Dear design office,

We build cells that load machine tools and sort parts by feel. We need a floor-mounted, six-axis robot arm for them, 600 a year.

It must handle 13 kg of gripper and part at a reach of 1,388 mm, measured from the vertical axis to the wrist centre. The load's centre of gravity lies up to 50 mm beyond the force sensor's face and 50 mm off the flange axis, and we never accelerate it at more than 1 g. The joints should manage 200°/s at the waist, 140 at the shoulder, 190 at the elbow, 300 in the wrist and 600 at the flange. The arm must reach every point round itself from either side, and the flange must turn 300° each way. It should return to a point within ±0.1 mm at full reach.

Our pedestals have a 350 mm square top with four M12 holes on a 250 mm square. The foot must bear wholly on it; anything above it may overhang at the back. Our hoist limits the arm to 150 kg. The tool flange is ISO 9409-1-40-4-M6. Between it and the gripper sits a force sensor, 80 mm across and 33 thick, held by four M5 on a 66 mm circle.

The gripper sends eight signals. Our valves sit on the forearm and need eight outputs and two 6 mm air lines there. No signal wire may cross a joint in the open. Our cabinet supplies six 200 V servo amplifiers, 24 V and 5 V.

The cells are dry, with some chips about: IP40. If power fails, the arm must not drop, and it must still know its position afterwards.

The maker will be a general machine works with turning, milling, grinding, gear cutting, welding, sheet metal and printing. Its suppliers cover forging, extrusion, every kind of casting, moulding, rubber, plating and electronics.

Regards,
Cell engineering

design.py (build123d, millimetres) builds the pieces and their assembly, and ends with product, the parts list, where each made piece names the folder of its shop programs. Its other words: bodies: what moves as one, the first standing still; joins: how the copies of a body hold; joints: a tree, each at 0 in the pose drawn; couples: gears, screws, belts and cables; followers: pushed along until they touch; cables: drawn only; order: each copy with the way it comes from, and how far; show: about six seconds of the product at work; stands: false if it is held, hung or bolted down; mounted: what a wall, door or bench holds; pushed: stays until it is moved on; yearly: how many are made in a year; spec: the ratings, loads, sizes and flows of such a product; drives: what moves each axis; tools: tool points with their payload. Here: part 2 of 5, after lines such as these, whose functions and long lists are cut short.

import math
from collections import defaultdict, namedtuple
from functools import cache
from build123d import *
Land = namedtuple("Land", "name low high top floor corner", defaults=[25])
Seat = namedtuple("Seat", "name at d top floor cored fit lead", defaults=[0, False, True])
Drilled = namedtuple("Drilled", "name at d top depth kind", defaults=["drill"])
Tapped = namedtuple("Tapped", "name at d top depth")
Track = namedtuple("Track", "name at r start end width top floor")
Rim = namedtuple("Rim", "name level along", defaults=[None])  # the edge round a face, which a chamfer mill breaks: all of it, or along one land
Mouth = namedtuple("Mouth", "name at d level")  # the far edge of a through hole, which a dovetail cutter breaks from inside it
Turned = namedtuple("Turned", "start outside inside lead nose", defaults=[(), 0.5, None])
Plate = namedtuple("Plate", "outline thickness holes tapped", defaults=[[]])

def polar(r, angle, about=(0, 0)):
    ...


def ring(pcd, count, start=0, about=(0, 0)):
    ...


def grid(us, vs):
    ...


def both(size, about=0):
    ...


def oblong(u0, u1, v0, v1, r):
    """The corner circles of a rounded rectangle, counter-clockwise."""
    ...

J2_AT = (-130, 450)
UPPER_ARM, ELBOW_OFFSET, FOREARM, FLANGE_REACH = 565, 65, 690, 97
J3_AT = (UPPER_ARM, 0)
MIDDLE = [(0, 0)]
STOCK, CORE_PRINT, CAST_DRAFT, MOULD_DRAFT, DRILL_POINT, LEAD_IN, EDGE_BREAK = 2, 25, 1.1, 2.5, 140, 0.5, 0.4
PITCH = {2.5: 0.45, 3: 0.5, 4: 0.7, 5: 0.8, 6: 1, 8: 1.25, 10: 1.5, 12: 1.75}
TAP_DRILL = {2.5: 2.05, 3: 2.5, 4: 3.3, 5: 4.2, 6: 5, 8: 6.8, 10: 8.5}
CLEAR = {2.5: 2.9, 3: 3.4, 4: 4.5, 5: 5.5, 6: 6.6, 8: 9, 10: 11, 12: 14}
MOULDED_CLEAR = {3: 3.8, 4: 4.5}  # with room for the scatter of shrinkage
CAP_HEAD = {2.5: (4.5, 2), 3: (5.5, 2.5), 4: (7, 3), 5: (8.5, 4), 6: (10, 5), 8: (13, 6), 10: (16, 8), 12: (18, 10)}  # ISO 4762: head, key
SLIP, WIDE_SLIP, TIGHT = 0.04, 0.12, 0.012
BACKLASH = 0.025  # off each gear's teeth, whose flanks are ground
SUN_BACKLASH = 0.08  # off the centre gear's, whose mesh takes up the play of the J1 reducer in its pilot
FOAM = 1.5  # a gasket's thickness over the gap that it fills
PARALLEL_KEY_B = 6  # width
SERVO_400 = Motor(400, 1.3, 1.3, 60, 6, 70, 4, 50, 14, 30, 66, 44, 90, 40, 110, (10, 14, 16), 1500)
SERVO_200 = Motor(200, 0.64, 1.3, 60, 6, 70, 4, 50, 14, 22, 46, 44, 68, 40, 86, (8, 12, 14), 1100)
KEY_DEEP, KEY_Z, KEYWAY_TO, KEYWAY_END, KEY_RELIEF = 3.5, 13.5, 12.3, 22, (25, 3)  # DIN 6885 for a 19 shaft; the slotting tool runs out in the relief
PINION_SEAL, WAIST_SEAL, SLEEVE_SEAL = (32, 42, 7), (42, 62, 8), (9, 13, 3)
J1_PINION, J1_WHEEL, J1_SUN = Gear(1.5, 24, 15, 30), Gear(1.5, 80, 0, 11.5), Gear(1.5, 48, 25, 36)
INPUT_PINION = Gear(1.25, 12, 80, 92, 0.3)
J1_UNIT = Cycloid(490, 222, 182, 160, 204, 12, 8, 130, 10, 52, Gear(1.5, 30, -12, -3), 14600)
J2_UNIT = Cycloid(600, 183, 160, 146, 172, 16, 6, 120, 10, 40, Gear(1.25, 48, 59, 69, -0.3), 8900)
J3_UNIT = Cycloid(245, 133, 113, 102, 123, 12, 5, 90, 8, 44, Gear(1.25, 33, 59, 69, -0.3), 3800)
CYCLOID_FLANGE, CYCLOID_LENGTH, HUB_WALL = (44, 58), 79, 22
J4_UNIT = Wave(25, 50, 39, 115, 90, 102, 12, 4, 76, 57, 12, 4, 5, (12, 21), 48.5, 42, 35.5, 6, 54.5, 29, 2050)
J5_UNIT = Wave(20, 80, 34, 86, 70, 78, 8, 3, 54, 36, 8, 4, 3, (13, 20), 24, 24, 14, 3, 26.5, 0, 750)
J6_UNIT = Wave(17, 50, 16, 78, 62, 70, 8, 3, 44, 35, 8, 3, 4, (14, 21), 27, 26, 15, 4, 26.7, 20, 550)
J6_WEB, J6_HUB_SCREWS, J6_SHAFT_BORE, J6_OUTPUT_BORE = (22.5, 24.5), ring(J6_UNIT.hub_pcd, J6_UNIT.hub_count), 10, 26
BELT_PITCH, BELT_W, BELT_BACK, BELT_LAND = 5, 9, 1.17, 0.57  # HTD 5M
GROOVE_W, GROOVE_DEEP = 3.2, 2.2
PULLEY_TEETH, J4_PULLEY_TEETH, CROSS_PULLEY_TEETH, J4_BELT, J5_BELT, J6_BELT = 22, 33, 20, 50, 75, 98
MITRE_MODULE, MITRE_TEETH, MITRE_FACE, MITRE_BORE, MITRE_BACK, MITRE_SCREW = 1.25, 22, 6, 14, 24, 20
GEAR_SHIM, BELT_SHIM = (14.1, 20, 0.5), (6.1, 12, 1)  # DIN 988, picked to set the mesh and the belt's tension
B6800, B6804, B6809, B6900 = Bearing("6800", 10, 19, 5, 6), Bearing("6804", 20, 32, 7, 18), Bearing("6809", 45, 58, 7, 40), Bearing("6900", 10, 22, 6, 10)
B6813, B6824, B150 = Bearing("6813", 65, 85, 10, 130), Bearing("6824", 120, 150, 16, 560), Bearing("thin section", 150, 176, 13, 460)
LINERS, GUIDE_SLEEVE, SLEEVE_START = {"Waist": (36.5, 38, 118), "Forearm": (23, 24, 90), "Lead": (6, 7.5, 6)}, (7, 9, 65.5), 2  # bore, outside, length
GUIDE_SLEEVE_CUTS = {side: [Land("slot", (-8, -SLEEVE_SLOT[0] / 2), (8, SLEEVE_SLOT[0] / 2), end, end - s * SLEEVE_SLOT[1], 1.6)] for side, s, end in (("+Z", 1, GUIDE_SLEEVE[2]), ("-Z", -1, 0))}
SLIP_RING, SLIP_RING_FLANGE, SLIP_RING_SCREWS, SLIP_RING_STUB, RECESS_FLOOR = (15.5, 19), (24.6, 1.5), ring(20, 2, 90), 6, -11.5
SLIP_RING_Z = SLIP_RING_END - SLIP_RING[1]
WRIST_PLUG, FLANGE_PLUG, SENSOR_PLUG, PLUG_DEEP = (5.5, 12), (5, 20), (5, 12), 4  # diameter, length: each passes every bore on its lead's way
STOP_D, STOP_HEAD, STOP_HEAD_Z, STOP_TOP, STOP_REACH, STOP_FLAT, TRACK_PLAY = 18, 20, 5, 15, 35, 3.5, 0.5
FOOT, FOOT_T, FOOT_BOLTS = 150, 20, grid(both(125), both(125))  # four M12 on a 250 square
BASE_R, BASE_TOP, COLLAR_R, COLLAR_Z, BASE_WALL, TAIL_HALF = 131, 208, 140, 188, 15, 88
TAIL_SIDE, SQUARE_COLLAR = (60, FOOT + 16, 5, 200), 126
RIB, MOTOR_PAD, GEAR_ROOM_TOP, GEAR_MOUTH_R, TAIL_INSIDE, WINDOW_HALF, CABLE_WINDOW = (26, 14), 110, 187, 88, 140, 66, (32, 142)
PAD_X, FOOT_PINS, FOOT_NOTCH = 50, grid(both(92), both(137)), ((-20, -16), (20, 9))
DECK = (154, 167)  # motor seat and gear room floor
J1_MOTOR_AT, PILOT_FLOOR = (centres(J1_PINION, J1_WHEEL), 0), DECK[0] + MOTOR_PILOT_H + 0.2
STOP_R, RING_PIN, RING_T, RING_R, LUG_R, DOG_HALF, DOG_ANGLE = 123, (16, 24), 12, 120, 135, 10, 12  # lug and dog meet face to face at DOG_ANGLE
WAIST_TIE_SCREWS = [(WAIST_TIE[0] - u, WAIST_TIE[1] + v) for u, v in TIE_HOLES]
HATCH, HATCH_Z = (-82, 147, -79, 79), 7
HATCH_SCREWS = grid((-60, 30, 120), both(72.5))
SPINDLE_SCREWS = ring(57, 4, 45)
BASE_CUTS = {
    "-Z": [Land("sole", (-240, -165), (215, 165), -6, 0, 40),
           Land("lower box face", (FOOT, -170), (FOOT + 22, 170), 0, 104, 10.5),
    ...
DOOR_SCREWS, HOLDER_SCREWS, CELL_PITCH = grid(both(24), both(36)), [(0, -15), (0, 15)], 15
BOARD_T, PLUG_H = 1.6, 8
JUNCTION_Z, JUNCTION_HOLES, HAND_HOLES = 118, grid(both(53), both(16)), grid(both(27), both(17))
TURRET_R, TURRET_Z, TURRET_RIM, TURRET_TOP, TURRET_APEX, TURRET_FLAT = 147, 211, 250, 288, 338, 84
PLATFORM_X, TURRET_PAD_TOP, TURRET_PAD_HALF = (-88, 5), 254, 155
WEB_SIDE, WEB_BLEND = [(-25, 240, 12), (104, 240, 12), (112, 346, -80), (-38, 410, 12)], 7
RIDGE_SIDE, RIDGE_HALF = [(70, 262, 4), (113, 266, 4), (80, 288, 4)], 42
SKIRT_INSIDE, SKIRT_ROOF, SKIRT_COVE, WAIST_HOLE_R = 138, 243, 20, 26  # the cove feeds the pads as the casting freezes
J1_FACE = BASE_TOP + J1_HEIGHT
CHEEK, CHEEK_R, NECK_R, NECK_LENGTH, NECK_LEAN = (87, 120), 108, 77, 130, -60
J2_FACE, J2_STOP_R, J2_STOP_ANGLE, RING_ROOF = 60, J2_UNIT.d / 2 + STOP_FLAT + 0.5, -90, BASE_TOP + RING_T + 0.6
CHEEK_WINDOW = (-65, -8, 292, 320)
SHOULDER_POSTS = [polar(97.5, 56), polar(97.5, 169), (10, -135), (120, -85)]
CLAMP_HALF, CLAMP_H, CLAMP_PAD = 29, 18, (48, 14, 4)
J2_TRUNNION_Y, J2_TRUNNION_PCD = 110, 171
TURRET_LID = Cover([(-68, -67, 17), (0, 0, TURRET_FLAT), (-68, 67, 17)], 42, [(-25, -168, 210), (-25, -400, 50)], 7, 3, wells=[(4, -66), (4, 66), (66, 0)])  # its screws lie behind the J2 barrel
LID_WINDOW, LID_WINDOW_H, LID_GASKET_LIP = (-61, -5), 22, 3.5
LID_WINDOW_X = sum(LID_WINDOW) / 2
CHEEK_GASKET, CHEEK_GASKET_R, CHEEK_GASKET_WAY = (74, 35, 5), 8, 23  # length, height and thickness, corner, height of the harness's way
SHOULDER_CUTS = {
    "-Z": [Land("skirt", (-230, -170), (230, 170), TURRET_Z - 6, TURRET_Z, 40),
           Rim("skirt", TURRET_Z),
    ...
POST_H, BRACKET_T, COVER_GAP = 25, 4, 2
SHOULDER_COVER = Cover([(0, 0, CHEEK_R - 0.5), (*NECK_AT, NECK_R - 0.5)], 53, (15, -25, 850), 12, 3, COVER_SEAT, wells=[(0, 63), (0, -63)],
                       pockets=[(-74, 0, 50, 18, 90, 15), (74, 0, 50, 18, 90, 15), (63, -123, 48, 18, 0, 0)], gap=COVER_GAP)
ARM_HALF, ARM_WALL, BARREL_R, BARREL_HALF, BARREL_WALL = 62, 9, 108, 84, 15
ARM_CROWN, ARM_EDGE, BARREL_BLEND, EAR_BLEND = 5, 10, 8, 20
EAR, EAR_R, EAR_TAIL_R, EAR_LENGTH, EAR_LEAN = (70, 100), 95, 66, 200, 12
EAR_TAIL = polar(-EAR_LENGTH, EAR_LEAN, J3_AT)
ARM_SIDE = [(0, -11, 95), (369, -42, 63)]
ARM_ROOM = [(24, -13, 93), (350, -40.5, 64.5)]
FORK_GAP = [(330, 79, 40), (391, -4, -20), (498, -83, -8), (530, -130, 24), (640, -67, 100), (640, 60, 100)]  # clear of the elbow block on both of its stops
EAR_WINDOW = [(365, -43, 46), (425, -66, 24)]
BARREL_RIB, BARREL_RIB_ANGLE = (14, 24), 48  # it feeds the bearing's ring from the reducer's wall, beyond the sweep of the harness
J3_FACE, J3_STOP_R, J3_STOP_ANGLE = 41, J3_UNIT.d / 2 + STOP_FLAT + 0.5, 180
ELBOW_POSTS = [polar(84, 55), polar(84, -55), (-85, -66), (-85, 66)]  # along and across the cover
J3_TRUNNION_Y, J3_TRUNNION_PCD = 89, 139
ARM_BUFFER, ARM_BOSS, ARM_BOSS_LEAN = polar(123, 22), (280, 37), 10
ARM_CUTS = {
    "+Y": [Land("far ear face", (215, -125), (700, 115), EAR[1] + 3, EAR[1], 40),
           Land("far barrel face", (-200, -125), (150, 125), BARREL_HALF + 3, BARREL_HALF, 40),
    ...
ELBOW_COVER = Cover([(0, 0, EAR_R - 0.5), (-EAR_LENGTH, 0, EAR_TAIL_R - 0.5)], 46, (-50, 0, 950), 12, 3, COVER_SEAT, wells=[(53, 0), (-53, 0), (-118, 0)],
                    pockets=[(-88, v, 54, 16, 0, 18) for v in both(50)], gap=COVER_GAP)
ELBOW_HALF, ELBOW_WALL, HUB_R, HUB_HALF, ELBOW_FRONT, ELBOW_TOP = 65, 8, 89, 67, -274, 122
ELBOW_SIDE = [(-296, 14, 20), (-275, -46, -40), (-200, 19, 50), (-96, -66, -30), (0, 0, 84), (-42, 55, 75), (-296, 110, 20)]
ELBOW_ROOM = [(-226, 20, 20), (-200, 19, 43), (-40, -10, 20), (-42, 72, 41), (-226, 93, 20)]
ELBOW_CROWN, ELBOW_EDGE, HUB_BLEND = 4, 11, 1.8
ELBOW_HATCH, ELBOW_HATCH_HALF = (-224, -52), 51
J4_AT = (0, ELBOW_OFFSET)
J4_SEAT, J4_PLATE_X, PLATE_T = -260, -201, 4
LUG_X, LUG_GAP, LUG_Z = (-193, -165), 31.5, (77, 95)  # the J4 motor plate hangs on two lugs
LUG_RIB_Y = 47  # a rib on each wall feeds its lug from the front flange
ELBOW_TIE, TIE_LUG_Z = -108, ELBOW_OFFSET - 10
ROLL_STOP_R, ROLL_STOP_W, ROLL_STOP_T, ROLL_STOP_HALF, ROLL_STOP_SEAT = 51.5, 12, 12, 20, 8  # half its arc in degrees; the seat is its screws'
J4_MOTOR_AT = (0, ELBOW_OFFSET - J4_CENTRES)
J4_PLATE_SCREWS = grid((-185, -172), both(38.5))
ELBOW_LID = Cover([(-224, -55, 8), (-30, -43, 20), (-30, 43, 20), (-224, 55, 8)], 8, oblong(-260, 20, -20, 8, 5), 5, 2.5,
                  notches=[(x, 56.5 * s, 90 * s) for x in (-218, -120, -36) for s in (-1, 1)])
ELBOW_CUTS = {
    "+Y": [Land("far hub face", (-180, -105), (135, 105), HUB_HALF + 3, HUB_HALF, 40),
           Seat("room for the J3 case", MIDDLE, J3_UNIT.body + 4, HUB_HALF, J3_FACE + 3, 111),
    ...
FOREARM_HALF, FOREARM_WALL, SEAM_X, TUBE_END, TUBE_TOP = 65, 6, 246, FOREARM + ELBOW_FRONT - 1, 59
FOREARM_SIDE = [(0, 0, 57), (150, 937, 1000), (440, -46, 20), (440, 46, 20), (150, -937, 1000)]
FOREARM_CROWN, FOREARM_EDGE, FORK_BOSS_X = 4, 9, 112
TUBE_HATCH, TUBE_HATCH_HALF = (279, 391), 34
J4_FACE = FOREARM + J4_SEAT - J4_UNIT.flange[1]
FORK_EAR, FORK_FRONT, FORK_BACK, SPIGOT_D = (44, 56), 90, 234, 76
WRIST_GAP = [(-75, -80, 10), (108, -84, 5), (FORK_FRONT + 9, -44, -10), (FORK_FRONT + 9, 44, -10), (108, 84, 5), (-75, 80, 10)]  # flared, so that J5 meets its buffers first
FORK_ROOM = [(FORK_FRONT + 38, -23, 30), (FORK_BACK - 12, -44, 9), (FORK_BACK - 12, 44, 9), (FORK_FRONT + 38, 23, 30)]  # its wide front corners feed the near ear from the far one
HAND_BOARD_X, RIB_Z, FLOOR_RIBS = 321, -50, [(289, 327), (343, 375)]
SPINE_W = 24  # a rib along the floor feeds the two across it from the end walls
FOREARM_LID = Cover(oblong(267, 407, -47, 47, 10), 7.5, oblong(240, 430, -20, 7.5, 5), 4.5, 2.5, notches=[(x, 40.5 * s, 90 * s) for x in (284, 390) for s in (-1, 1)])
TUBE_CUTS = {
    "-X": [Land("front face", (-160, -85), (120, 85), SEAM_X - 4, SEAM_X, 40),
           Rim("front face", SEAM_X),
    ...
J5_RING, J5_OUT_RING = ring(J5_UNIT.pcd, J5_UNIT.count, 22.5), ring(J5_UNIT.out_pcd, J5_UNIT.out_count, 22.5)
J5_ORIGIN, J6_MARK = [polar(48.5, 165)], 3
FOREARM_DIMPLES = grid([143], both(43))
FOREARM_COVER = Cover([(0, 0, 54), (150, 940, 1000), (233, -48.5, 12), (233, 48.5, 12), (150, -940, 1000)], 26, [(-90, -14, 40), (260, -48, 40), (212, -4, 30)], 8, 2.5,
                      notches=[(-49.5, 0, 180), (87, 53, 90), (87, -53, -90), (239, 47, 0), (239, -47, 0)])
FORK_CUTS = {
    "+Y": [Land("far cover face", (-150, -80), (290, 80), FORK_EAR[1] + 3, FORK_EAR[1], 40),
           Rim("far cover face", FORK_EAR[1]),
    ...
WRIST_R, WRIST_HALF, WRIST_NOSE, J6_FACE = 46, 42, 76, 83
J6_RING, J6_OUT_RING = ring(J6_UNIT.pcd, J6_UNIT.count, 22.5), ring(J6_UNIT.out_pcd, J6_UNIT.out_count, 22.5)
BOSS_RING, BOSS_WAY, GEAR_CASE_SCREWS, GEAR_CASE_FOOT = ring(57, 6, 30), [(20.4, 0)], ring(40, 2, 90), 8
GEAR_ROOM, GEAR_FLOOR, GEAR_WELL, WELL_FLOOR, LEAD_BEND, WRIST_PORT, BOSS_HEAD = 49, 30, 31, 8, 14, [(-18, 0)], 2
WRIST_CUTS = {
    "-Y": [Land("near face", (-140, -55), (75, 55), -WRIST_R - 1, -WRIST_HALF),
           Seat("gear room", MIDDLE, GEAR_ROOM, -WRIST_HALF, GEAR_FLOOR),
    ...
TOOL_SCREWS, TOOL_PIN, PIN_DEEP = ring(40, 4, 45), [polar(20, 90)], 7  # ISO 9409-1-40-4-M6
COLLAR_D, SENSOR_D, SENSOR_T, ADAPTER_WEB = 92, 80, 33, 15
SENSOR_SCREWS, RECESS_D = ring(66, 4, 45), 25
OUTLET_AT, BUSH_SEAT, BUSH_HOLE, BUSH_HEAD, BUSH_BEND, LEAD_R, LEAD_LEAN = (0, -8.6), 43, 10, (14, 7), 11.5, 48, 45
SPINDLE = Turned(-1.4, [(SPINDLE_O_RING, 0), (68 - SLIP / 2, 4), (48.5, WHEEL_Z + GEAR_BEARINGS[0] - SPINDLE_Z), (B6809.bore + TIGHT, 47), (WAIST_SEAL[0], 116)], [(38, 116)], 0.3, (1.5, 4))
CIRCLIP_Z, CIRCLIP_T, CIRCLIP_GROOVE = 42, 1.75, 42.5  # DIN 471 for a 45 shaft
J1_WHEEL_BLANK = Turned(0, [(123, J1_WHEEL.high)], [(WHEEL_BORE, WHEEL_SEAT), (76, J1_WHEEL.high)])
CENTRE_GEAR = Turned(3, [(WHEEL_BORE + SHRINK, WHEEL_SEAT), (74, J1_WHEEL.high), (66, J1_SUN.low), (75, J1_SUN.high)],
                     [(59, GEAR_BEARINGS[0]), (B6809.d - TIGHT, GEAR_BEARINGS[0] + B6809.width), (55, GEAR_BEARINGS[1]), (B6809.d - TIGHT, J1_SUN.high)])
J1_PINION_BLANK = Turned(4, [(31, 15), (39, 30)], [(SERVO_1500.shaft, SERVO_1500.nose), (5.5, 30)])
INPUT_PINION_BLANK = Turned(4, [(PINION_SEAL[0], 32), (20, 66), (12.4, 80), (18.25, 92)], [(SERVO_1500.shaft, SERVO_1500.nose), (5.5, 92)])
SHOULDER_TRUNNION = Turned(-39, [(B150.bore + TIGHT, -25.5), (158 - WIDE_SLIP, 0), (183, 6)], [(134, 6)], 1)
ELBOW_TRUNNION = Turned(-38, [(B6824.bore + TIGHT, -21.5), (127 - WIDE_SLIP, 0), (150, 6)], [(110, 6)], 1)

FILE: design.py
CABLE_TUBE = Turned(-14, [(27 - SLIP, -2.2), (34, -0.2), (27, 76)], [(24, 76)], 0.4)
WRIST_BOSS = Turned(-15, [(GEAR_WELL - 0.4, -4), (50 - SLIP, 0), (B6813.bore + TIGHT, 13), (69, 14.5)], [(B6800.d - TIGHT, -10), (16.5, 9.5), (B6800.d - TIGHT, 14.5)], 0.4)
WRIST_BOSS_CUTS = {"+Z": [Track("ring gap", (0, 0), 19.25, 0, 360, 11.5, 14.5, 2), Land("lead notch", (18, -8.5), (30.5, 8.5), 14.5, 9.5, 3),
                          Drilled("lead way", BOSS_WAY, LINERS["Lead"][1], 2, 8), Drilled("screw heads", BOSS_RING, 6, 14.5, BOSS_HEAD, "flat"), Drilled("screws", BOSS_RING, CLEAR[3], 14.5, 16)]}
STOP_PIN = Turned(-STOP_REACH, [(STOP_D - SLIP, STOP_HEAD_Z), (STOP_HEAD - SLIP, STOP_TOP)])
STOP_PIN_CUTS = {"+Z": [Land("step under the reducer's flange", (-STOP_FLAT - 14, -22), (-STOP_FLAT, 22), STOP_PIN.outside[-1][1], 0, 6)]}
FLAT_AT = 6.3
CROSS_SHAFT = Turned(11, [(MITRE_BORE - 0.02, MITRE_BACK + GEAR_SHIM[2]), (17, 26), (12.5, 27), (B6800.bore + TIGHT / 2, 78)], (), 0.3)
CROSS_SHAFT_CUTS = {"+X": [Land("gear flat", (-12, 16.5), (12, 23.5), 7, FLAT_AT, 3), Land("pulley flat", (-12, 59), (12, 82), 5, 4.5, 3)]}
J6_SHAFT = Turned(11, [(MITRE_BORE - 0.02, MITRE_BACK + GEAR_SHIM[2]), (B6804.bore + TIGHT, 34), (23, 49), (B6804.bore + TIGHT, 56), (J6_UNIT.bore - SLIP / 2, J6_FACE - J6_WEB[1])],
                  [(J6_SHAFT_BORE, J6_FACE - J6_WEB[1])], 0.3)
J6_SHAFT_CUTS = {"+X": [Land("gear flat", (-12, 16.5), (12, 23.5), 7, FLAT_AT, 3)], "+Z": [Tapped("wave generator screws", J6_HUB_SCREWS, 2.5, J6_FACE - J6_WEB[1], 7)]}
J4_PULLEY = Turned(-3, [(J4_PULLEY_TEETH * BELT_PITCH / math.pi - 2 * BELT_LAND, 13.5)], [(J4_UNIT.hub, 0), (J4_UNIT.bore, 5), (42.5, 13.5)], 0.3)
PULLEY_TIGHT = 0.02  # N6: the aluminium J5 pulley still grips its bearing's turning outer ring when the wrist is warm
J5_PULLEY = Turned(-2, [(PULLEY_TEETH * BELT_PITCH / math.pi - 2 * BELT_LAND, 10.5)], [(J5_UNIT.hub, 0), (8, 2.5), (20.2, 4.5), (B6900.d - PULLEY_TIGHT, 10.5)], 0.3)
# A cap that the J5 reducer's case centres reaches into the pulley with a stub, whose bearing takes the belt's pull. The stub slides in the standing inner ring, so the cap lifts off for a belt change.
J5_CAP, CAP_ROOM, CAP_ROOF, CAP_STUB, CAP_SEAT = Turned(0, [(J5_UNIT.d, 19.7)]), 29.5, 17.5, 11.2, 6
CAP_SCREWS, CAP_POCKETS = [J5_RING[k] for k in (1, 3, 4, 6)], [J5_RING[k] for k in (2, 5)]
J5_CAP_CUTS = {"-Z": [Seat("end of the stub", MIDDLE, 30, 0, CAP_STUB), Track("pulley room", (0, 0), (B6900.bore - SLIP / 2 + CAP_ROOM) / 2, 0, 360, CAP_ROOM, 0, CAP_ROOF),
                      Seat("reducer pilot", MIDDLE, J5_UNIT.body, 0, 4.5, 69, True, False),
                      Land("belt window", (16, -25), (60, 25), 0, CAP_ROOF, 6), Drilled("reducer screw heads", CAP_POCKETS, 6, 0, 4, "flat")],
               "+Z": [Drilled("screw heads", CAP_SCREWS, 6, 19.7, 19.7 - CAP_SEAT, "flat"), Drilled("screws", CAP_SCREWS, CLEAR[3], CAP_SEAT, CAP_SEAT + 0.2)]}
PULLEY_FACE = 11
# ISO 9409-1: 50 h8 outside, and 25 H7 inside, clear for 6. The slip ring lies under that, and the hand's leads plug into the rim, behind the tool's face.
TOOL_FLANGE = Turned(SLIP_RING_Z - 1.5 - SLEEVE_SEAL[2], [(18, -22), (J6_OUTPUT_BORE - SLIP / 2, J6_FACE - FLANGE_REACH), (50, 0)],
                     [(SLEEVE_SEAL[1], SLIP_RING_Z - 1.5), (11, SLIP_RING_Z - 0.5), (SLIP_RING[0], RECESS_FLOOR), (RECESS_D, 0)], 0.4)
TOOL_FLANGE_CUTS = {"+Z": [Drilled("screw heads", J6_OUT_RING, 6, 0, 7, "flat"), Drilled("screws", J6_OUT_RING, CLEAR[3], -7, 8),
                           Drilled("pin hole", TOOL_PIN, 6, 0, PIN_DEEP, "ream"), Tapped("tool screws", TOOL_SCREWS, 6, 0, 9.5), Tapped("slip ring screws", SLIP_RING_SCREWS, 2.5, RECESS_FLOOR, 7.5)],
                    **{side: [Drilled("lead socket", [OUTLET_AT], FLANGE_PLUG[0], s * TOOL_FLANGE.outside[-1][0] / 2, 14)] for side, s in (("+X", 1), ("-X", -1))}}
ADAPTER = Turned(-19, [(COLLAR_D, 25)], [(80, -3), (50 + SLIP, 0), (RECESS_D, ADAPTER_WEB), (SENSOR_D + 1, 25)], 1)
ADAPTER_CUTS = {"+Z": [Drilled("screw heads", TOOL_SCREWS, 11, ADAPTER_WEB, 6.5, "flat"), Drilled("screws", TOOL_SCREWS, CLEAR[6], 8.5, 10), Tapped("sensor screws", SENSOR_SCREWS, 5, ADAPTER_WEB, 11)],
                "-Z": [Land("pin slot", *zip(both(3 + SLIP / 4), both(3.5, TOOL_PIN[0][1])), 0, 5.5, 2.8)],  # the pilot centres it, and the pin only clocks it
                **{side: [Drilled("bush seat", [OUTLET_AT], BUSH_HEAD[0] + 2, s * COLLAR_D / 2, COLLAR_D / 2 - BUSH_SEAT, "flat"), Drilled("bush hole", [OUTLET_AT], BUSH_HOLE, s * BUSH_SEAT, 5),
                          Drilled("J6 origin mark", [(0, 20)], J6_MARK, s * COLLAR_D / 2, 0.3)][:2 + (s < 0)] for side, s in (("+X", 1), ("-X", -1))}}
SPINDLE_CUTS = {"-Z": [Drilled("screws", SPINDLE_SCREWS, CLEAR[4], 0, 5)]}
SHOULDER_TRUNNION_CUTS = {"+Z": [Drilled("screws", ring(J2_TRUNNION_PCD, 6, 30), CLEAR[6], 6, 7)]}
ELBOW_TRUNNION_CUTS = {"+Z": [Drilled("screws", ring(J3_TRUNNION_PCD, 6, 30), CLEAR[5], 6, 7)]}
J4_PULLEY_CUTS, J5_PULLEY_CUTS = ({"+Z": [Drilled("screws", ring(u.hub_pcd, u.hub_count), CLEAR[3], blank.inside[1][1], blank.inside[1][1] + 1)]}
                                  for u, blank in ((J4_UNIT, J4_PULLEY), (J5_UNIT, J5_PULLEY)))

# ---------------------------------------------------------------- Flat pieces: holes and tapped holes are (places, size)
BELT_TAKE_UP = 4
SHOULDER_BRACKET = Plate([(*SHOULDER_POSTS[0], 5.3), (0, 63, 12), (*SHOULDER_POSTS[1], 5.3), (*SHOULDER_POSTS[2], 8), (63, -123, 12), (*SHOULDER_POSTS[3], 8)], BRACKET_T,
                         [(SHOULDER_POSTS, CLEAR[4]), (MIDDLE, 80), ([(62, -72)], 44)], [(SHOULDER_COVER.wells + [polar(p[5], p[4], p[:2]) for p in SHOULDER_COVER.pockets], 4)])
ELBOW_BRACKET = Plate([(53, 0, 14), (*ELBOW_POSTS[0], 5.5), (*ELBOW_POSTS[3], 6), (-118, 0, 12), (*ELBOW_POSTS[2], 6), (*ELBOW_POSTS[1], 5.5)], BRACKET_T,
                      [(ELBOW_POSTS, CLEAR[4]), (MIDDLE, 70)], [(ELBOW_COVER.wells + [polar(p[5], p[4], p[:2]) for p in ELBOW_COVER.pockets], 4)])
J4_PLATE_TOP = LUG_Z[1] + BELT_SHIM[2] + PLATE_T
J4_MOTOR_PLATE = Plate(oblong(-30, 30, -21.5, J4_PLATE_TOP + 10, 4), PLATE_T, [([J4_MOTOR_AT], SERVO_400.pilot + 0.3), ([J4_AT], 32)], [(ring(SERVO_400.pcd, 4, 45, J4_MOTOR_AT), 4)])
J4_PLATE_HEAD = Plate(oblong(-46, 46, 9, 36, 3), PLATE_T, [([(y, x - J4_PLATE_X) for x, y in J4_PLATE_SCREWS], CLEAR[6])])
WRIST_MOTOR_PLATE = Plate(oblong(-30, 30, -47, 47, 4), PLATE_T, [(MIDDLE, SERVO_200.pilot + 0.3)], [(ring(SERVO_200.pcd, 4, 45), 4)])
LUG_FLANK = [(x, x * math.tan(math.radians(DOG_ANGLE)) - (DOG_HALF + r) / math.cos(math.radians(DOG_ANGLE)), r) for x, r in ((RING_R, -1), (LUG_R - 2, 2))]
STOP_RING = Plate([(0, 0, RING_R), *[(x, -y, r) for x, y, r in LUG_FLANK], *LUG_FLANK[::-1]], RING_T, [(MIDDLE, J1_UNIT.d + 0.7), ([(STOP_R, 0)], RING_PIN[0] - 0.02)])
BOTTOM_PLATE = Plate([(x, y, r - 0.5) for x, y, r in oblong(*HATCH, 10.5)], 4, [(HATCH_SCREWS, CLEAR[4])])
BATTERY_COVER = Plate(oblong(-31, 31, -42, 42, 3), 3, [(DOOR_SCREWS, CLEAR[3])], [(HOLDER_SCREWS, 3)])
CABLE_CLAMP = Plate(oblong(*both(CLAMP_HALF + 7), -7, 7, 4), 2, [(ring(2 * CLAMP_HALF, 2), CLEAR[4])])
JUNCTION_BOARD = Plate(oblong(-58, 58, -21, 21, 2), BOARD_T, [(JUNCTION_HOLES, 3.2)])
HAND_BOARD = Plate(oblong(-32, 32, -22, 22, 2), BOARD_T, [(HAND_HOLES, 3.2)])


# ================================================================ Ways of building
SIDES = {"+Z": Plane.XY, "-Z": Plane((0, 0, 0), (1, 0, 0), (0, 0, -1)), "-Y": Plane.XZ, "+Y": Plane((0, 0, 0), (1, 0, 0), (0, 1, 0)),
         "+X": Plane.YZ, "-X": Plane((0, 0, 0), (0, 1, 0), (-1, 0, 0))}
UP = (Align.CENTER, Align.CENTER, Align.MIN)
DOWN = (Align.CENTER, Align.CENTER, Align.MAX)


def slope(angle):
    return math.tan(math.radians(angle))


def point(side, at, level):
    return Vector({"X": (level, *at), "Y": (at[0], level, at[1]), "Z": (*at, level)}[side[1]])


def spot(side, at, level, turn=0):
    """A place on a face that looks toward that side, with z out of the face."""
    return Pos(point(side, at, level)) * SIDES[side].location * Rot(0, 0, turn)


def band(circles, inset=0):
    """The face inside a band laid counter-clockwise round circles (x, y, r); a negative radius is a hollow."""
    rings = [(Vector(x, y), r - inset) for x, y, r in circles]
    pairs = list(zip(rings, rings[1:] + rings[:1]))
    ways = [math.atan2((b - a).Y, (b - a).X) - math.acos((ra - rb) / (b - a).length) for (a, ra), (b, rb) in pairs]
    lines = []
    for k, ((a, ra), (b, rb)) in enumerate(pairs):
        sweep_angle = (ways[k] - ways[k - 1]) % math.tau - math.tau * (ra < 0)
        first, middle, last = (Vector(math.cos(t), math.sin(t)) for t in (ways[k - 1], ways[k - 1] + sweep_angle / 2, ways[k]))
        lines += [Edge.make_three_point_arc(a + first * ra, a + middle * ra, a + last * ra), Edge.make_line(a + last * ra, b + last * rb)]
    return Face(Wire(lines))


def crowned(circles, half, crown, edge, wall=0):
    """A link between two flat sides at y = +-half, with a crowned rim and round edges."""
    with BuildPart() as link:
        loft([Plane.XZ.offset(y) * band(circles, wall + inset) for y, inset in ((-half, crown), (0, 0), (half, crown))])
        fillet([e for e in link.edges() if abs(e.center().Y) > half - 0.01], edge)
    return link.part


def drafted(circles, half, edge=0):
    """A block between two flat sides at y = +-half that swells by its draft toward the parting."""
    with BuildPart() as block:
        loft([Plane.XZ.offset(y) * band(circles, inset) for y, inset in ((-half, 0), (0, -half * slope(CAST_DRAFT)), (half, 0))], ruled=True)
        if edge:
            fillet([e for e in block.edges() if abs(e.center().Y) > half - 0.01], edge)
    return block.part


def spun(corners, place=Location()):
    """A solid about z through corners (r, z), or (r, z, radius) where one is rounded."""
    with BuildPart() as solid:
        with BuildSketch(Plane.XZ) as half:
            with BuildLine():
                Polyline(*[c[:2] for c in corners], close=True)
            make_face()
            for r, z, radius in (c for c in corners if len(c) == 3):
                fillet(half.vertices().sort_by_distance((r, z, 0))[0], radius)
        revolve(axis=Axis.Z)
    return place * solid.part


def drum(r, half, at=(0, 0)):
    """A drafted round about y."""
    return spun([(0, -half), (r, -half), (r + half * slope(CAST_DRAFT), 0), (r, half), (0, half)], spot("+Y", at, 0))


def blend(body, radius):
    """Joins a body to the piece being built, with a fillet where they meet."""
    add(body)
    fillet(edges(Select.NEW), radius)


def stairs(start, steps, lead, inward, nose=None):
    """The corners (r, z) along the outside or inside of a turned piece, with a lead-in on each edge."""
    way, corners = (-1 if inward else 1), []
    for k, (d, end) in enumerate(steps):
        drops = [way * (d - steps[n][0]) / 2 if 0 <= n < len(steps) else 2 * lead for n in (k - 1, k + 1)]
        first, last = (min(lead, max(drop, 0) / 2) for drop in drops)
        corners += [(d / 2 - way * first, start)] * bool(first) + [(d / 2, start + first), (d / 2, end - last)] + [(d / 2 - way * last, end)] * bool(last)
        start = end
    if nose and not inward:
        corners[-2:] = (d / 2, end - nose[1]), (d / 2 - nose[0], end)
    return corners


def turned(t):
    inside = stairs(t.start, t.inside, t.lead, True) or [(0, t.start), (0, t.outside[-1][1])]
    return spun(stairs(t.start, t.outside, t.lead, False, t.nose) + inside[::-1])


def drill_depth(hole):
    """How deep the drill's full diameter goes under a tap or reamer."""
    return hole.depth + (2 * PITCH[hole.d] if isinstance(hole, Tapped) else 1 if hole.kind == "ream" else 0)


def drill_size(hole):
    return TAP_DRILL[hole.d] if isinstance(hole, Tapped) else hole.d - 0.2 * (hole.kind == "ream")


def swept(side, cut):
    """The solids that one machined feature takes away."""
    if isinstance(cut, (Land, Track)):
        with BuildPart() as room:
            with BuildSketch({"X": Plane.YZ.offset(cut.floor), "Y": Plane.XZ.offset(-cut.floor), "Z": Plane.XY.offset(cut.floor)}[side[1]]):
                if isinstance(cut, Land):
                    add(band(oblong(cut.low[0], cut.high[0], cut.low[1], cut.high[1], cut.corner)))
                elif cut.end - cut.start < 360:
                    SlotArc(Edge.make_three_point_arc(*[polar(cut.r, a, cut.at) for a in (cut.start, (cut.start + cut.end) / 2, cut.end)]), cut.width)
                else:
                    with Locations(cut.at):
                        Circle(cut.r + cut.width / 2)
                        Circle(cut.r - cut.width / 2, mode=Mode.SUBTRACT)
            extrude(amount=abs(cut.top - cut.floor) + 0.5, dir=SIDES[side].z_dir)
        return [room.part]
    r = cut.d / 2
    if isinstance(cut, Mouth):
        return [spun([(0, 2 * EDGE_BREAK), (r - EDGE_BREAK, 2 * EDGE_BREAK), (r + 2 * EDGE_BREAK, -EDGE_BREAK), (0, -EDGE_BREAK)], spot(side, at, cut.level)) for at in cut.at]
    if isinstance(cut, Seat):
        mouth = [(r + LEAD_IN + 0.2, 0.2), (r, -LEAD_IN)] if cut.fit and cut.lead else [(r, 0.2)]
        corners = [*mouth, (r, -abs(cut.top - cut.floor)), (0, -abs(cut.top - cut.floor))]
    elif getattr(cut, "kind", "") == "flat":
        corners = [(r, 0.2), (r, -cut.depth), (0, -cut.depth)]
    else:
        core, deep = drill_size(cut) / 2, drill_depth(cut)
        corners = [(r, 0.2)] + [(r, -cut.depth), (core, -cut.depth)] * (core < r) + [(core, -deep), (0, -deep - core / slope(DRILL_POINT / 2))]
    tool = spun([(0, 0.2), *corners])
    return [spot(side, at, cut.top) * tool for at in cut.at]


def rim_of(all_faces, side, rim):
    """The edges at the rim's level: those that its land leaves, or those round the largest flat face."""
    plane = Plane(spot(side, (0, 0), rim.level))
    if rim.along:
        land, = swept(side, rim.along)
        return [edge for edge in all_faces.edges() if plane.contains(edge @ 0.5, 0.05) and land.distance_to(edge @ 0.5) < 0.01]
    return max((f for f in all_faces.filter_by(plane) if plane.contains(f.center(), 0.01)), key=lambda f: f.area).outer_wire().edges()


def machine(cuts):
    """Cuts the listed features from the piece being built, one after the other: faces and seats, then the rims, then the holes."""
    def listed(*kinds):
        return [(side, cut) for side in cuts for cut in cuts[side] if isinstance(cut, kinds)]

    for side, cut in listed(Land, Seat, Track):
        add(swept(side, cut), mode=Mode.SUBTRACT, clean=False)
    if rims := [edge for side, cut in listed(Rim) for edge in rim_of(faces(), side, cut)]:
        chamfer(list(dict.fromkeys(rims)), EDGE_BREAK)
    for side, cut in listed(Drilled, Tapped, Mouth):
        add(swept(side, cut), mode=Mode.SUBTRACT, clean=False)


def pierce(points, d, low, high):
    with Locations(*[(*at, low) for at in points]):
        Cylinder(d / 2, high - low, align=UP, mode=Mode.SUBTRACT)


def tapered(circles, low, high, draft, inset=0):
    """A prism on a band that narrows upward by its draft."""
    with BuildPart() as prism:
        loft([Pos(0, 0, z) * band(circles, inset + (z - low) * slope(draft)) for z in (low, high)], ruled=True)
    return prism.part


def involute(pitch_r, thick, r):
    """Half a 20 degree tooth's angle at radius r, in degrees."""
    pressure, here = math.radians(20), math.acos(min(pitch_r * math.cos(math.radians(20)) / r, 1))
    return math.degrees(thick / 2 / pitch_r + math.tan(pressure) - pressure - math.tan(here) + here)


def tooth_gaps(g):
    """Cuts the gaps of a spur gear from the piece being built; a tooth stands on +x."""
    pitch_r, thick = g.module * g.teeth / 2, g.module * (math.pi / 2 + 2 * g.shift * slope(20)) - (SUN_BACKLASH if g is J1_SUN else BACKLASH)
    root, tip = pitch_r + g.module * (g.shift - 1.25), pitch_r + g.module * (g.shift + 1.05)
    foot = max(pitch_r * math.cos(math.radians(20)), root + 0.3 * g.module)
    flank = [polar(r, 180 / g.teeth - involute(pitch_r, thick, r)) for r in (foot, (foot + tip) / 2, tip)]
    floor = (root, flank[0][1] - 0.2 * g.module)
    with BuildSketch() as gap:
        with BuildLine():
            ThreePointArc(*flank)
            ThreePointArc(*[(x, -y) for x, y in flank])
            Polyline(flank[0], floor, (floor[0], -floor[1]), (flank[0][0], -flank[0][1]))
            Polyline(flank[2], (tip + g.module, 0), (flank[2][0], -flank[2][1]))
        make_face()
    extrude([Pos(0, 0, g.low) * Rot(0, 0, (k + 0.5) * 360 / g.teeth) * gap.face() for k in range(g.teeth)], g.high - g.low, dir=(0, 0, 1), mode=Mode.SUBTRACT)


# ================================================================ Castings: parted at y = 0. A room runs on through its openings as the core's prints.
@cache
def base_skin():
    with BuildPart() as base:
        add(spun([(0, -8), (BASE_R + 13, -8), (BASE_R + 13, FOOT_T - 2), (BASE_R, FOOT_T + 5, 14), (BASE_R - 2, COLLAR_Z - 3, 6), (COLLAR_R, COLLAR_Z + 3, 3),
                  (COLLAR_R, BASE_TOP + 8), (0, BASE_TOP + 8)]))
        add(drafted(oblong(-FOOT - STOCK, FOOT + 12, -12, FOOT_T + STOCK, 4), FOOT, 2.5))
        add(drafted(oblong(*TAIL_SIDE, 8), TAIL_HALF, 5))  # tail for the connector box
        add(drafted(oblong(*both(SQUARE_COLLAR), COLLAR_Z + 1, BASE_TOP + 18, 8), SQUARE_COLLAR, 6))  # square collar
        add(drafted(oblong(-PAD_X, PAD_X, COLLAR_Z + 4, BASE_TOP + 14, 5), FOOT, 3))  # pads for the transport brackets
        add(drafted(oblong(-200, FOOT + STOCK, -STOCK, BASE_TOP + STOCK, 0.5), FOOT + 1), mode=Mode.INTERSECT)
    return base.part


@cache
def base_room():
    inner = BASE_R - BASE_WALL
    with BuildPart() as room:
        add(spun([(0, 15), (inner, 15, 12), (inner - 2, DECK[0] + 2, 6), (0, DECK[0] + 2)]))
        add(drafted(oblong(40, TAIL_INSIDE, 17, DECK[0] + 1, 5), TAIL_HALF - 12, 3))
        with BuildSketch():  # ribs under the reducer's seat
            with PolarLocations(inner, 5, 60, 300):
                RectangleRounded(*RIB, 5)
        extrude(amount=DECK[1], mode=Mode.SUBTRACT)
        with BuildSketch(Plane.XY.offset(DECK[0] - STOCK)):  # pads for the tie posts and the motor
            with Locations(*WAIST_TIE_SCREWS):
                RectangleRounded(22, 18, 4)
            with Locations(J1_MOTOR_AT):
                RectangleRounded(MOTOR_PAD, MOTOR_PAD, 22)
        extrude(amount=8, mode=Mode.SUBTRACT)
        add(spun([(0, 140), (20, 140), (20, DECK[1]), (inner - 4, DECK[1], 5), (inner - 4, GEAR_ROOM_TOP, 5),  # gear room
                  (GEAR_MOUTH_R, GEAR_ROOM_TOP), (GEAR_MOUTH_R, BASE_TOP + 30), (0, BASE_TOP + 40)]))
        add(drafted(oblong(TAIL_SIDE[0], TAIL_INSIDE, DECK[1] + 2.5, GEAR_ROOM_TOP - 2, 5), TAIL_HALF - 12, 3))
        with Locations((*J1_MOTOR_AT, 140)):
            Cylinder(22, 35, align=UP)
        add(drafted(oblong(-70, TAIL_INSIDE - 1.5, -35, 30, 5), WINDOW_HALF))  # hatch
        add(drafted(oblong(120, FOOT + 35, *CABLE_WINDOW, 8), WINDOW_HALF))  # cable window
    return room.part


def make_base():
    with BuildPart() as base:
        add(base_skin())
        add(base_room(), mode=Mode.SUBTRACT)
        machine(BASE_CUTS)
    return base.part


@cache
def turret():
    with BuildPart() as dome:
        add(spun([(0, TURRET_Z - 8), (TURRET_R, TURRET_Z - 8), (TURRET_R, TURRET_RIM, 14), (0, TURRET_APEX)]))
        add(drafted(oblong(*PLATFORM_X, TURRET_RIM, TURRET_TOP + 14, 5), CHEEK[0] + 6))  # lid platform
        add(drafted(RIDGE_SIDE, RIDGE_HALF, 3))  # ridge from the lid down to the rear screws
        add(drafted(oblong(-PAD_X, PAD_X + 4, TURRET_Z - 14, TURRET_PAD_TOP, 6), TURRET_PAD_HALF, 4))  # pads for the transport brackets
        add(drafted(oblong(-200, 200, TURRET_Z - STOCK, TURRET_TOP + 0.5, 0.5), TURRET_PAD_HALF + 1), mode=Mode.INTERSECT)
    return dome.part


@cache
def shoulder_gap():
    return drafted(oblong(-270, 125, 232, 590, 20), CHEEK[0])


@cache
def shoulder_skin():
    with BuildPart() as shoulder:
        add(spun([(0, 2 * TURRET_RIM - TURRET_APEX), (2 * TURRET_R, 2 * TURRET_RIM - TURRET_APEX), (0, TURRET_APEX)], Pos(0, 0, -0.3) * Rot(0, 0, 180)))
        blend(drafted(WEB_SIDE, CHEEK[1] - 8, 6), WEB_BLEND)  # webs that sweep down to the turret
        with Locations((0, 0, TURRET_Z)):
            Cylinder(TURRET_R - 5.5, J2_AT[1], align=UP, mode=Mode.INTERSECT)
        add(drafted([(*J2_AT, CHEEK_R), (*polar(NECK_LENGTH, NECK_LEAN, J2_AT), NECK_R)], CHEEK[1] + STOCK))
        add(shoulder_gap(), mode=Mode.SUBTRACT)
        add(turret())
    return shoulder.part


@cache
def shoulder_rooms():
    with BuildPart() as skirt:
        add(spun([(0, TURRET_Z - 45), (SKIRT_INSIDE, TURRET_Z - 30), (SKIRT_INSIDE, SKIRT_ROOF, SKIRT_COVE), (100, SKIRT_ROOF, 3), (97, J1_FACE - 3, 3),
                  (WAIST_HOLE_R, J1_FACE - 3), (WAIST_HOLE_R, TURRET_TOP + 12), (0, TURRET_TOP + 12)]))
        with BuildSketch(Plane.XY.offset(TURRET_Z - STOCK)):  # three ribs keep the stop ring down; the front one is the dog that drags it
            with PolarLocations(SKIRT_INSIDE, 3, 60):
                RectangleRounded(48, 2 * DOG_HALF, 3)
        extrude(amount=J1_FACE - TURRET_Z, mode=Mode.SUBTRACT)
    return skirt.part, drum(75, CHEEK[1] + CORE_PRINT, J2_AT), drafted(oblong(*CHEEK_WINDOW, 8), CHEEK[1] + 20)


def make_shoulder():
    with BuildPart() as shoulder:
        add(shoulder_skin())
        add(shoulder_rooms(), mode=Mode.SUBTRACT)
        machine(SHOULDER_CUTS)
    return shoulder.part


@cache
def arm_skin():
    with BuildPart() as arm:
        add(crowned(ARM_SIDE, ARM_HALF, ARM_CROWN, ARM_EDGE))
        blend(drum(BARREL_R, BARREL_HALF + STOCK), BARREL_BLEND)
        blend(drafted([(*J3_AT, EAR_R), (*EAR_TAIL, EAR_TAIL_R)], EAR[1] + STOCK), EAR_BLEND)
        add(spun([(0, -4), (32, -4), (20, 4, 6), (0, 5)], Pos(ARM_BOSS[0], 0, ARM_BOSS[1]) * Rot(0, ARM_BOSS_LEAN, 0)))  # the boss on its front
    return arm.part

def hub_rooms(r, mouth, ledge, face, case):
    """A joint's barrel: the motor's room with its mouth on the near side, and the reducer's recess on the far side."""
    floor = face - HUB_WALL - STOCK
    return (spun([(0, -115), (mouth - 1, -115), (mouth, -ledge), (r, -ledge, 6), (r, floor, 8), (0, floor)], spot("+Y", (0, 0), 0)),
            spun([(0, face + 3), (case / 2 - 1, face + 3, 3), (case / 2 - 2, 115), (0, 115)], spot("+Y", (0, 0), 0)))


@cache
def arm_rooms():
    motor_room, recess = hub_rooms(BARREL_R - BARREL_WALL, 84.5, 64, J2_FACE, J2_UNIT.body)
    with BuildPart() as room:
        add(crowned(ARM_ROOM, ARM_HALF - ARM_WALL, 4, 6, ARM_WALL))
        with Locations(spot("+Y", (0, 0), J2_FACE - HUB_WALL - STOCK)):
            Cylinder(BARREL_R - 4, 40, align=UP, mode=Mode.SUBTRACT)
        add(motor_room)
        with BuildSketch(Plane.XZ):  # feeding rib
            with PolarLocations(BARREL_R - BARREL_WALL, 1, BARREL_RIB_ANGLE):
                RectangleRounded(*BARREL_RIB, 5)
        extrude(amount=BARREL_HALF, both=True, mode=Mode.SUBTRACT)
        add(drafted(EAR_WINDOW, EAR[1] + CORE_PRINT))
    with BuildPart() as gap:
        add(drafted(FORK_GAP, EAR[0]))
        add(drum(52.5, EAR[1] + CORE_PRINT, J3_AT))
    return room.part, recess, gap.part


def make_upper_arm():
    with BuildPart() as arm:
        add(arm_skin())
        add(arm_rooms(), mode=Mode.SUBTRACT)
        machine(ARM_CUTS)
    return arm.part


@cache
def elbow_skin():
    with BuildPart() as elbow:
        add(crowned(ELBOW_SIDE, ELBOW_HALF, ELBOW_CROWN, ELBOW_EDGE))
        add(drafted(oblong(ELBOW_FRONT - STOCK, 200, -200, 200, 5), ELBOW_HALF + 1), mode=Mode.INTERSECT)
        blend(drum(HUB_R, HUB_HALF + STOCK), HUB_BLEND)
    return elbow.part


@cache
def elbow_rooms():
    motor_room, recess = hub_rooms(HUB_R - 10, 71, 45, J3_FACE, J3_UNIT.body)
    with BuildPart() as room:
        add(drafted(ELBOW_ROOM, ELBOW_HALF - ELBOW_WALL, 14))
        add(spun([(0, 0), (HUB_R - 17, 0), (HUB_R - 2, 15), (HUB_R - 2, 50), (0, 50)], spot("+Y", (0, 0), J3_FACE - HUB_WALL - STOCK)), mode=Mode.SUBTRACT)
        with Locations(spot("-Y", (0, 0), -45)):
            Cylinder(HUB_R - 2, 50, align=UP, mode=Mode.SUBTRACT)
        with BuildSketch(Plane.XY.offset(LUG_Z[0])):  # lugs for the J4 motor plate
            with Locations(*grid([sum(LUG_X) / 2], both(LUG_GAP + 20))):
                RectangleRounded(LUG_X[1] - LUG_X[0], 40, 3)
            with Locations(*grid([sum(LUG_X) / 2], both(LUG_RIB_Y + 10))):
                Rectangle(sum(LUG_X) / 2 - J4_SEAT, 20, align=(Align.MAX, Align.CENTER))
        extrude(amount=LUG_Z[1] - LUG_Z[0] + STOCK, mode=Mode.SUBTRACT)
        with BuildSketch(Plane.XY.offset(TIE_LUG_Z + STOCK)):  # lug for the tie plate
            add(band(oblong(ELBOW_TIE + 13, ELBOW_TIE + 39, 23, 70, 3)))
        extrude(amount=-14, mode=Mode.SUBTRACT)
        add(motor_room)
        add(drafted(oblong(*ELBOW_HATCH, 100, 160, 5), ELBOW_HATCH_HALF))  # opening under the lid
        add(spun([(0, 0), (42, 0), (42, 75), (0, 82)], spot("-X", J4_AT, -230)))
    return room.part, recess


def make_elbow_block():
    with BuildPart() as elbow:
        add(elbow_skin())
        add(elbow_rooms(), mode=Mode.SUBTRACT)
        machine(ELBOW_CUTS)
    return elbow.part


def forearm_length(start, end, half):
    """A length of the forearm's skin: both of its castings are cut from the one shape."""
    with BuildPart() as length:
        add(crowned(FOREARM_SIDE, FOREARM_HALF, FOREARM_CROWN, FOREARM_EDGE))
        add(drafted(oblong(start, end, -100, 100, 5), half), mode=Mode.INTERSECT)
    return length.part


@cache
def tube_skin():
    return forearm_length(SEAM_X - STOCK, TUBE_END + STOCK, FOREARM_HALF + 1)


@cache
def tube_room():
    with BuildPart() as room:
        add(drafted(oblong(SEAM_X + 17, J4_FACE - 13, -55.5, 50, 10), FOREARM_HALF - FOREARM_WALL, 7))
        for front, rear in FLOOR_RIBS:
            with Locations(((front + rear) / 2, 0, RIB_Z + STOCK)):
                Box(rear - front, 140, 20, align=DOWN, mode=Mode.SUBTRACT)
        with Locations(((SEAM_X + TUBE_END) / 2, 0, RIB_Z + STOCK)):
            Box(TUBE_END - SEAM_X, SPINE_W, 20, align=DOWN, mode=Mode.SUBTRACT)
        add(drafted(oblong(*TUBE_HATCH, 30, 95, 5), TUBE_HATCH_HALF))  # opening under the lid
        add(spun([(0, 0), (35, 0), (35, 55), (0, 61)], spot("-X", (0, 0), SEAM_X + 25)))
    return room.part


def make_forearm_tube():
    with BuildPart() as tube:
        add(tube_skin())
        add(tube_room(), mode=Mode.SUBTRACT)
        machine(TUBE_CUTS)
    return tube.part


@cache
def fork_skin():
    with BuildPart() as fork:
        add(forearm_length(-100, SEAM_X + 4 + STOCK, FORK_EAR[1] + STOCK))
        add(spun([(0, 58), (22, 58), (12, 66, 6), (0, 67)], Pos(FORK_BOSS_X, 0, 0)))  # the boss on its top
    return fork.part


@cache
def fork_rooms():
    with BuildPart() as room:
        add(drafted(FORK_ROOM, FORK_EAR[1] - 8, 5))
        add(drafted(oblong(FORK_FRONT + 10, FORK_BACK - 5, -33, 33, 4), FORK_EAR[1] + CORE_PRINT))
        add(spun([(0, 0), (32, 0), (32, 55), (0, 61)], spot("+X", (0, 0), FORK_BACK - 10)))
    with BuildPart() as gap:
        add(drafted(WRIST_GAP, FORK_EAR[0]))
        add(drum(31.5, FORK_EAR[1] + CORE_PRINT))
    return room.part, gap.part


def make_wrist_fork():
    with BuildPart() as fork:
        add(fork_skin())
        add(fork_rooms(), mode=Mode.SUBTRACT)
        machine(FORK_CUTS)
    return fork.part


@cache
def wrist_skin():
    with BuildPart() as wrist:
        add(spun([(0, -WRIST_R), (WRIST_R, 4 - WRIST_R, 38), (WRIST_R, WRIST_NOSE + 8), (0, WRIST_NOSE + 8)], spot("-X", (0, 0), 0, 90)))
        add(drum(36, WRIST_HALF + STOCK))
        add(drafted(oblong(-WRIST_NOSE - STOCK, 80, -80, 80, 5), WRIST_R + 1), mode=Mode.INTERSECT)
    return wrist.part


@cache
def wrist_room():
    with BuildPart() as room:
        add(spun([(0, -28), (22, -28, 3), (20, 75), (0, 75)], spot("-Y", (0, 0), 0)))
        add(spun([(0, 0), (12, 0), (12, 58, 3), (28, 58, 3), (28, 105), (0, 110)], spot("-X", (0, 0), 0)))
    return room.part


def make_wrist_housing():
    with BuildPart() as wrist:
        add(wrist_skin())
        add(wrist_room(), mode=Mode.SUBTRACT)
        machine(WRIST_CUTS)
    return wrist.part


# ================================================================ Moulded covers: the rim lies on z = 0
def cover_body(c, wall=0):
    """The filled cover, or with a wall the room under it. Its roof is a ball (x, y, radius) or a side outline."""
    with BuildPart() as body:
        add(tapered(c.outline, -bool(wall), c.height + 1, MOULD_DRAFT, wall))
        if isinstance(c.roof, tuple):
            with Locations((*c.roof[:2], c.height - c.roof[2])):
                Sphere(c.roof[2] - wall, rotation=(90, 0, 0), mode=Mode.INTERSECT)
        else:
            extrude(Plane.XZ.offset(-150) * band(c.roof, wall), 300, dir=(0, -1, 0), mode=Mode.INTERSECT)
        sides = [e for f in body.faces() if abs(f.normal_at().Z) < 0.1 for e in f.edges()]
        fillet([e for f in body.faces() if f.normal_at().Z > 0.3 for e in f.edges() if e in sides], c.edge - wall)
    return body.part


def pocket_floor(c, pocket):
    return round(c.height - math.dist(pocket[:2], c.roof[:2]) ** 2 / (2 * c.roof[2]) - 3.5)


def pocket_screw(pocket):
    return polar(pocket[5], pocket[4], pocket[:2])


def cover_screws(c):
    """Each screw's place, the height of its seat, and its size."""
    return [(at, c.seat + c.wall, 4) for at in c.wells] + [(n[:2], c.wall, 3) for n in c.notches] + [(pocket_screw(p), pocket_floor(c, p), 4) for p in c.pockets]


def cover_dents(c, wall=0):
    """The wells, notches and pockets in the outside; with a wall, what they take of the room inside."""
    top, side = c.height + 2, 0.7 * wall
    dents = [spun([(0, c.seat + c.wall - wall), (4.3 + side, c.seat + c.wall - wall), (4.9 + side, top), (0, top)], Pos(*at)) for at in c.wells]
    for x, y, angle in c.notches:
        dents.append(tapered([(x, y, 3.3 + side), (*polar(20, angle, (x, y)), 3.3 + side)], c.wall - 2 * wall, top, -1))
    for pocket in c.pockets:
        x, y, length, width, angle, _ = pocket
        dents.append(tapered([(*polar(s, angle, (x, y)), width / 2 - 1 + wall) for s in both((length - width) / 2)], pocket_floor(c, pocket) - wall, top, -15))
    return dents


def cover_holes(c):
    return [spun([(0, c.seat - 1), (MOULDED_CLEAR[size] / 2 + 0.02 * (level - c.seat), c.seat - 1), (MOULDED_CLEAR[size] / 2, level), (0, level)], Pos(*at)) for at, level, size in cover_screws(c)]


def cover_feet(c):
    """Where a cover has no bracket, a foot under each screw stands on the casting and sets the gasket's squeeze."""
    feet = [spun([(0, -c.gap), (5.8, -c.gap), (6, 0), (0, 0)], Pos(*at)) for at in c.wells]
    feet += [tapered([(x, y, 2.9), (*polar(1.3, angle, (x, y)), 2.9)], -c.gap, 0, -5) for x, y, angle in c.notches]
    return [] if c.seat else [foot - hole for foot, hole in zip(feet, cover_holes(c))]


def cover_outside(c):
    with BuildPart() as cover:
        add(cover_body(c))
        add(cover_dents(c), mode=Mode.SUBTRACT)
        if c is FOREARM_COVER:
            with Locations(*[(*at, c.height - 0.8) for at in FOREARM_DIMPLES]):
                Cone(4, 4.6, 1, align=UP, mode=Mode.SUBTRACT)
    return cover.part


def cover_inside(c):
    with BuildPart() as room:
        add(cover_body(c, c.wall))
        add(cover_dents(c, c.wall), mode=Mode.SUBTRACT)
        for pocket in c.pockets:
            with Locations((*pocket_screw(pocket), c.seat)):
                Cone(4.3, 4.8, c.height - c.seat, align=UP, mode=Mode.SUBTRACT)
        add(cover_holes(c))
        if c is TURRET_LID:  # the harness leaves toward the near cheek
            add(tapered(oblong(*LID_WINDOW, -95, -72, 3), -1, LID_WINDOW_H, 3) & cover_body(c))
    return room.part


def cover(c):
    with BuildPart() as shell:
        add(cover_outside(c))
        add(cover_inside(c), mode=Mode.SUBTRACT)
        for foot in cover_feet(c):
            add(foot)
    return shell.part


def make_near_shoulder_cover():
    return cover(SHOULDER_COVER)


def make_far_shoulder_cover():
    with BuildPart() as shell:
        add(cover(SHOULDER_COVER))
        mirror(about=Plane.XZ, mode=Mode.REPLACE)
    return shell.part


def make_elbow_cover():
    return cover(ELBOW_COVER)


def make_forearm_cover():
    return cover(FOREARM_COVER)


def make_turret_lid():
    return cover(TURRET_LID)


def make_elbow_lid():
    return cover(ELBOW_LID)


def make_forearm_lid():
    return cover(FOREARM_LID)


def gasket(c, width):
    with BuildPart() as foam:
        with BuildSketch():
            add(band(c.outline, 0.3))
            add(band([(x, y, max(r, width + 1)) for x, y, r in c.outline], width), mode=Mode.SUBTRACT)
            for x, y, angle in c.notches:  # it runs inside the screws
                with Locations((x, y)):
                    Circle(6.5)
                with Locations(polar(6, angle, (x, y))):
                    SlotCenterToCenter(12, 6.4, rotation=angle, mode=Mode.SUBTRACT)
            add(band(c.outline, 0.3), mode=Mode.INTERSECT)
        extrude(amount=FOAM * c.gap)
    return foam.part


def make_shoulder_gasket():
    return gasket(SHOULDER_COVER, 5)


def make_elbow_gasket():
    return gasket(ELBOW_COVER, 5)


def make_forearm_gasket():
    return gasket(FOREARM_COVER, 6)


def make_turret_lid_gasket():
    with BuildPart() as foam:
        add(gasket(TURRET_LID, 6))
        with BuildSketch():  # a lip on each side, on which a cheek gasket stands
            with Locations(*grid([LID_WINDOW_X], both(TURRET_FLAT))):
                RectangleRounded(CHEEK_GASKET[0], LID_GASKET_LIP, 1)
        extrude(amount=FOAM * TURRET_LID.gap)
    return foam.part


def make_cheek_gasket():
    """An arch on each side of the turret lid, which shuts the slot between lid and cheek round the cheek's window."""
    length, height, thickness = CHEEK_GASKET
    with BuildPart() as foam:
        with BuildSketch() as arch:
            Rectangle(length, height, align=(Align.CENTER, Align.MIN))
            fillet(arch.vertices().group_by(Axis.Y)[-1], CHEEK_GASKET_R)
            RectangleRounded(LID_WINDOW[1] - LID_WINDOW[0], 2 * CHEEK_GASKET_WAY, 3, mode=Mode.SUBTRACT)
            fillet(arch.vertices().group_by(Axis.Y)[0], 0.5)
        extrude(amount=thickness)
    return foam.part


def make_elbow_lid_gasket():
    return gasket(ELBOW_LID, 7)


def make_forearm_lid_gasket():
    return gasket(FOREARM_LID, 7)


# ================================================================ Turned, hobbed and milled pieces
def make_j1_spindle():
    with BuildPart() as spindle:
        add(turned(SPINDLE))
        with BuildSketch(Plane.XY.offset(CIRCLIP_Z)):
            Circle(B6809.bore)
            Circle(CIRCLIP_GROOVE / 2, mode=Mode.SUBTRACT)
        extrude(amount=CIRCLIP_T + 0.1, mode=Mode.SUBTRACT)
        machine(SPINDLE_CUTS)
    return spindle.part


def make_centre_gear():
    with BuildPart() as gear:
        add(turned(CENTRE_GEAR))
        tooth_gaps(J1_SUN)
    return gear.part


def make_j1_wheel():
    with BuildPart() as gear:
        add(turned(J1_WHEEL_BLANK))
        tooth_gaps(J1_WHEEL)
    return gear.part


def pinion(blank, teeth):
    with BuildPart() as gear:
        add(turned(blank))
        tooth_gaps(teeth)
        with Locations((KEYWAY_TO / 2, 0, 0)):
            Box(KEYWAY_TO, PARALLEL_KEY_B, KEYWAY_END, align=UP, mode=Mode.SUBTRACT)
        pierce(MIDDLE, KEY_RELIEF[0], KEYWAY_END, KEYWAY_END + KEY_RELIEF[1])
    return gear.part


def make_j1_pinion():
    return pinion(J1_PINION_BLANK, J1_PINION)


def make_input_pinion():
    return pinion(INPUT_PINION_BLANK, INPUT_PINION)


def turned_and_milled(blank, cuts):
    with BuildPart() as piece:
        add(turned(blank))
        machine(cuts)
    return piece.part


def make_shoulder_trunnion():
    return turned_and_milled(SHOULDER_TRUNNION, SHOULDER_TRUNNION_CUTS)


def make_elbow_trunnion():
    return turned_and_milled(ELBOW_TRUNNION, ELBOW_TRUNNION_CUTS)


def make_stop_pin():
    return turned_and_milled(STOP_PIN, STOP_PIN_CUTS)


def make_cable_tube():
    return turned_and_milled(CABLE_TUBE, {})


def make_wrist_boss():
    return turned_and_milled(WRIST_BOSS, WRIST_BOSS_CUTS)


def make_cross_shaft():
    return turned_and_milled(CROSS_SHAFT, CROSS_SHAFT_CUTS)


def make_j6_shaft():
    return turned_and_milled(J6_SHAFT, J6_SHAFT_CUTS)


def make_guide_sleeve():
    bore, d, length = GUIDE_SLEEVE
    with BuildPart() as sleeve:
        Cylinder(d / 2, length, align=UP)
        pierce(MIDDLE, bore, 0, length)
        machine(GUIDE_SLEEVE_CUTS)
    return sleeve.part


def make_j5_cap():
    return turned_and_milled(J5_CAP, J5_CAP_CUTS)


def make_tool_flange():
    return turned_and_milled(TOOL_FLANGE, TOOL_FLANGE_CUTS)


def make_sensor_adapter():
    return turned_and_milled(ADAPTER, ADAPTER_CUTS)


def pulley_r(teeth):
    return teeth * BELT_PITCH / math.tau - BELT_LAND


def belt_grooves(teeth, low, high):
    groove = band([(pulley_r(teeth) - GROOVE_DEEP + GROOVE_W / 2 + s, 0, GROOVE_W / 2) for s in (0, 2)])
    extrude([Pos(0, 0, low) * Rot(0, 0, 360 * k / teeth) * groove for k in range(teeth)], high - low, dir=(0, 0, 1), mode=Mode.SUBTRACT)


def reducer_pulley(blank, teeth, cuts):
    top = blank.outside[-1][1]
    with BuildPart() as pulley:
        add(turned(blank))
        belt_grooves(teeth, top - PULLEY_FACE, top)
        machine(cuts)
    return pulley.part


def make_j4_pulley():
    return reducer_pulley(J4_PULLEY, J4_PULLEY_TEETH, J4_PULLEY_CUTS)


def make_j5_pulley():
    return reducer_pulley(J5_PULLEY, PULLEY_TEETH, J5_PULLEY_CUTS)


# ================================================================ Sheet metal and boards
def plate(p):
    with BuildPart() as sheet:
        extrude(band(p.outline), p.thickness)
        for points, d in p.holes + p.tapped:
            pierce(points, d, 0, p.thickness)
    return sheet.part


def make_shoulder_cover_bracket():
    return plate(SHOULDER_BRACKET)


def make_elbow_cover_bracket():
    return plate(ELBOW_BRACKET)


def make_stop_ring():
    return plate(STOP_RING)


def make_roll_stop():
    holes = [polar(J4_UNIT.pcd / 2, angle) for angle in both(15)]
    with BuildPart() as stop:
        with BuildSketch():
            SlotArc(Edge.make_three_point_arc(*[polar(ROLL_STOP_R, angle) for angle in (-ROLL_STOP_HALF, 0, ROLL_STOP_HALF)]), ROLL_STOP_W)
        extrude(amount=ROLL_STOP_T, dir=(0, 0, 1))
        pierce(holes, CLEAR[4], 0, ROLL_STOP_T)
        pierce(holes, CAP_HEAD[4][0] + 1, ROLL_STOP_SEAT, ROLL_STOP_T)
    return stop.part


def make_bottom_plate():
    return plate(BOTTOM_PLATE)


def make_battery_cover():
    return plate(BATTERY_COVER)


def make_cable_clamp():
    return plate(CABLE_CLAMP)


def make_junction_board():
    return plate(JUNCTION_BOARD)
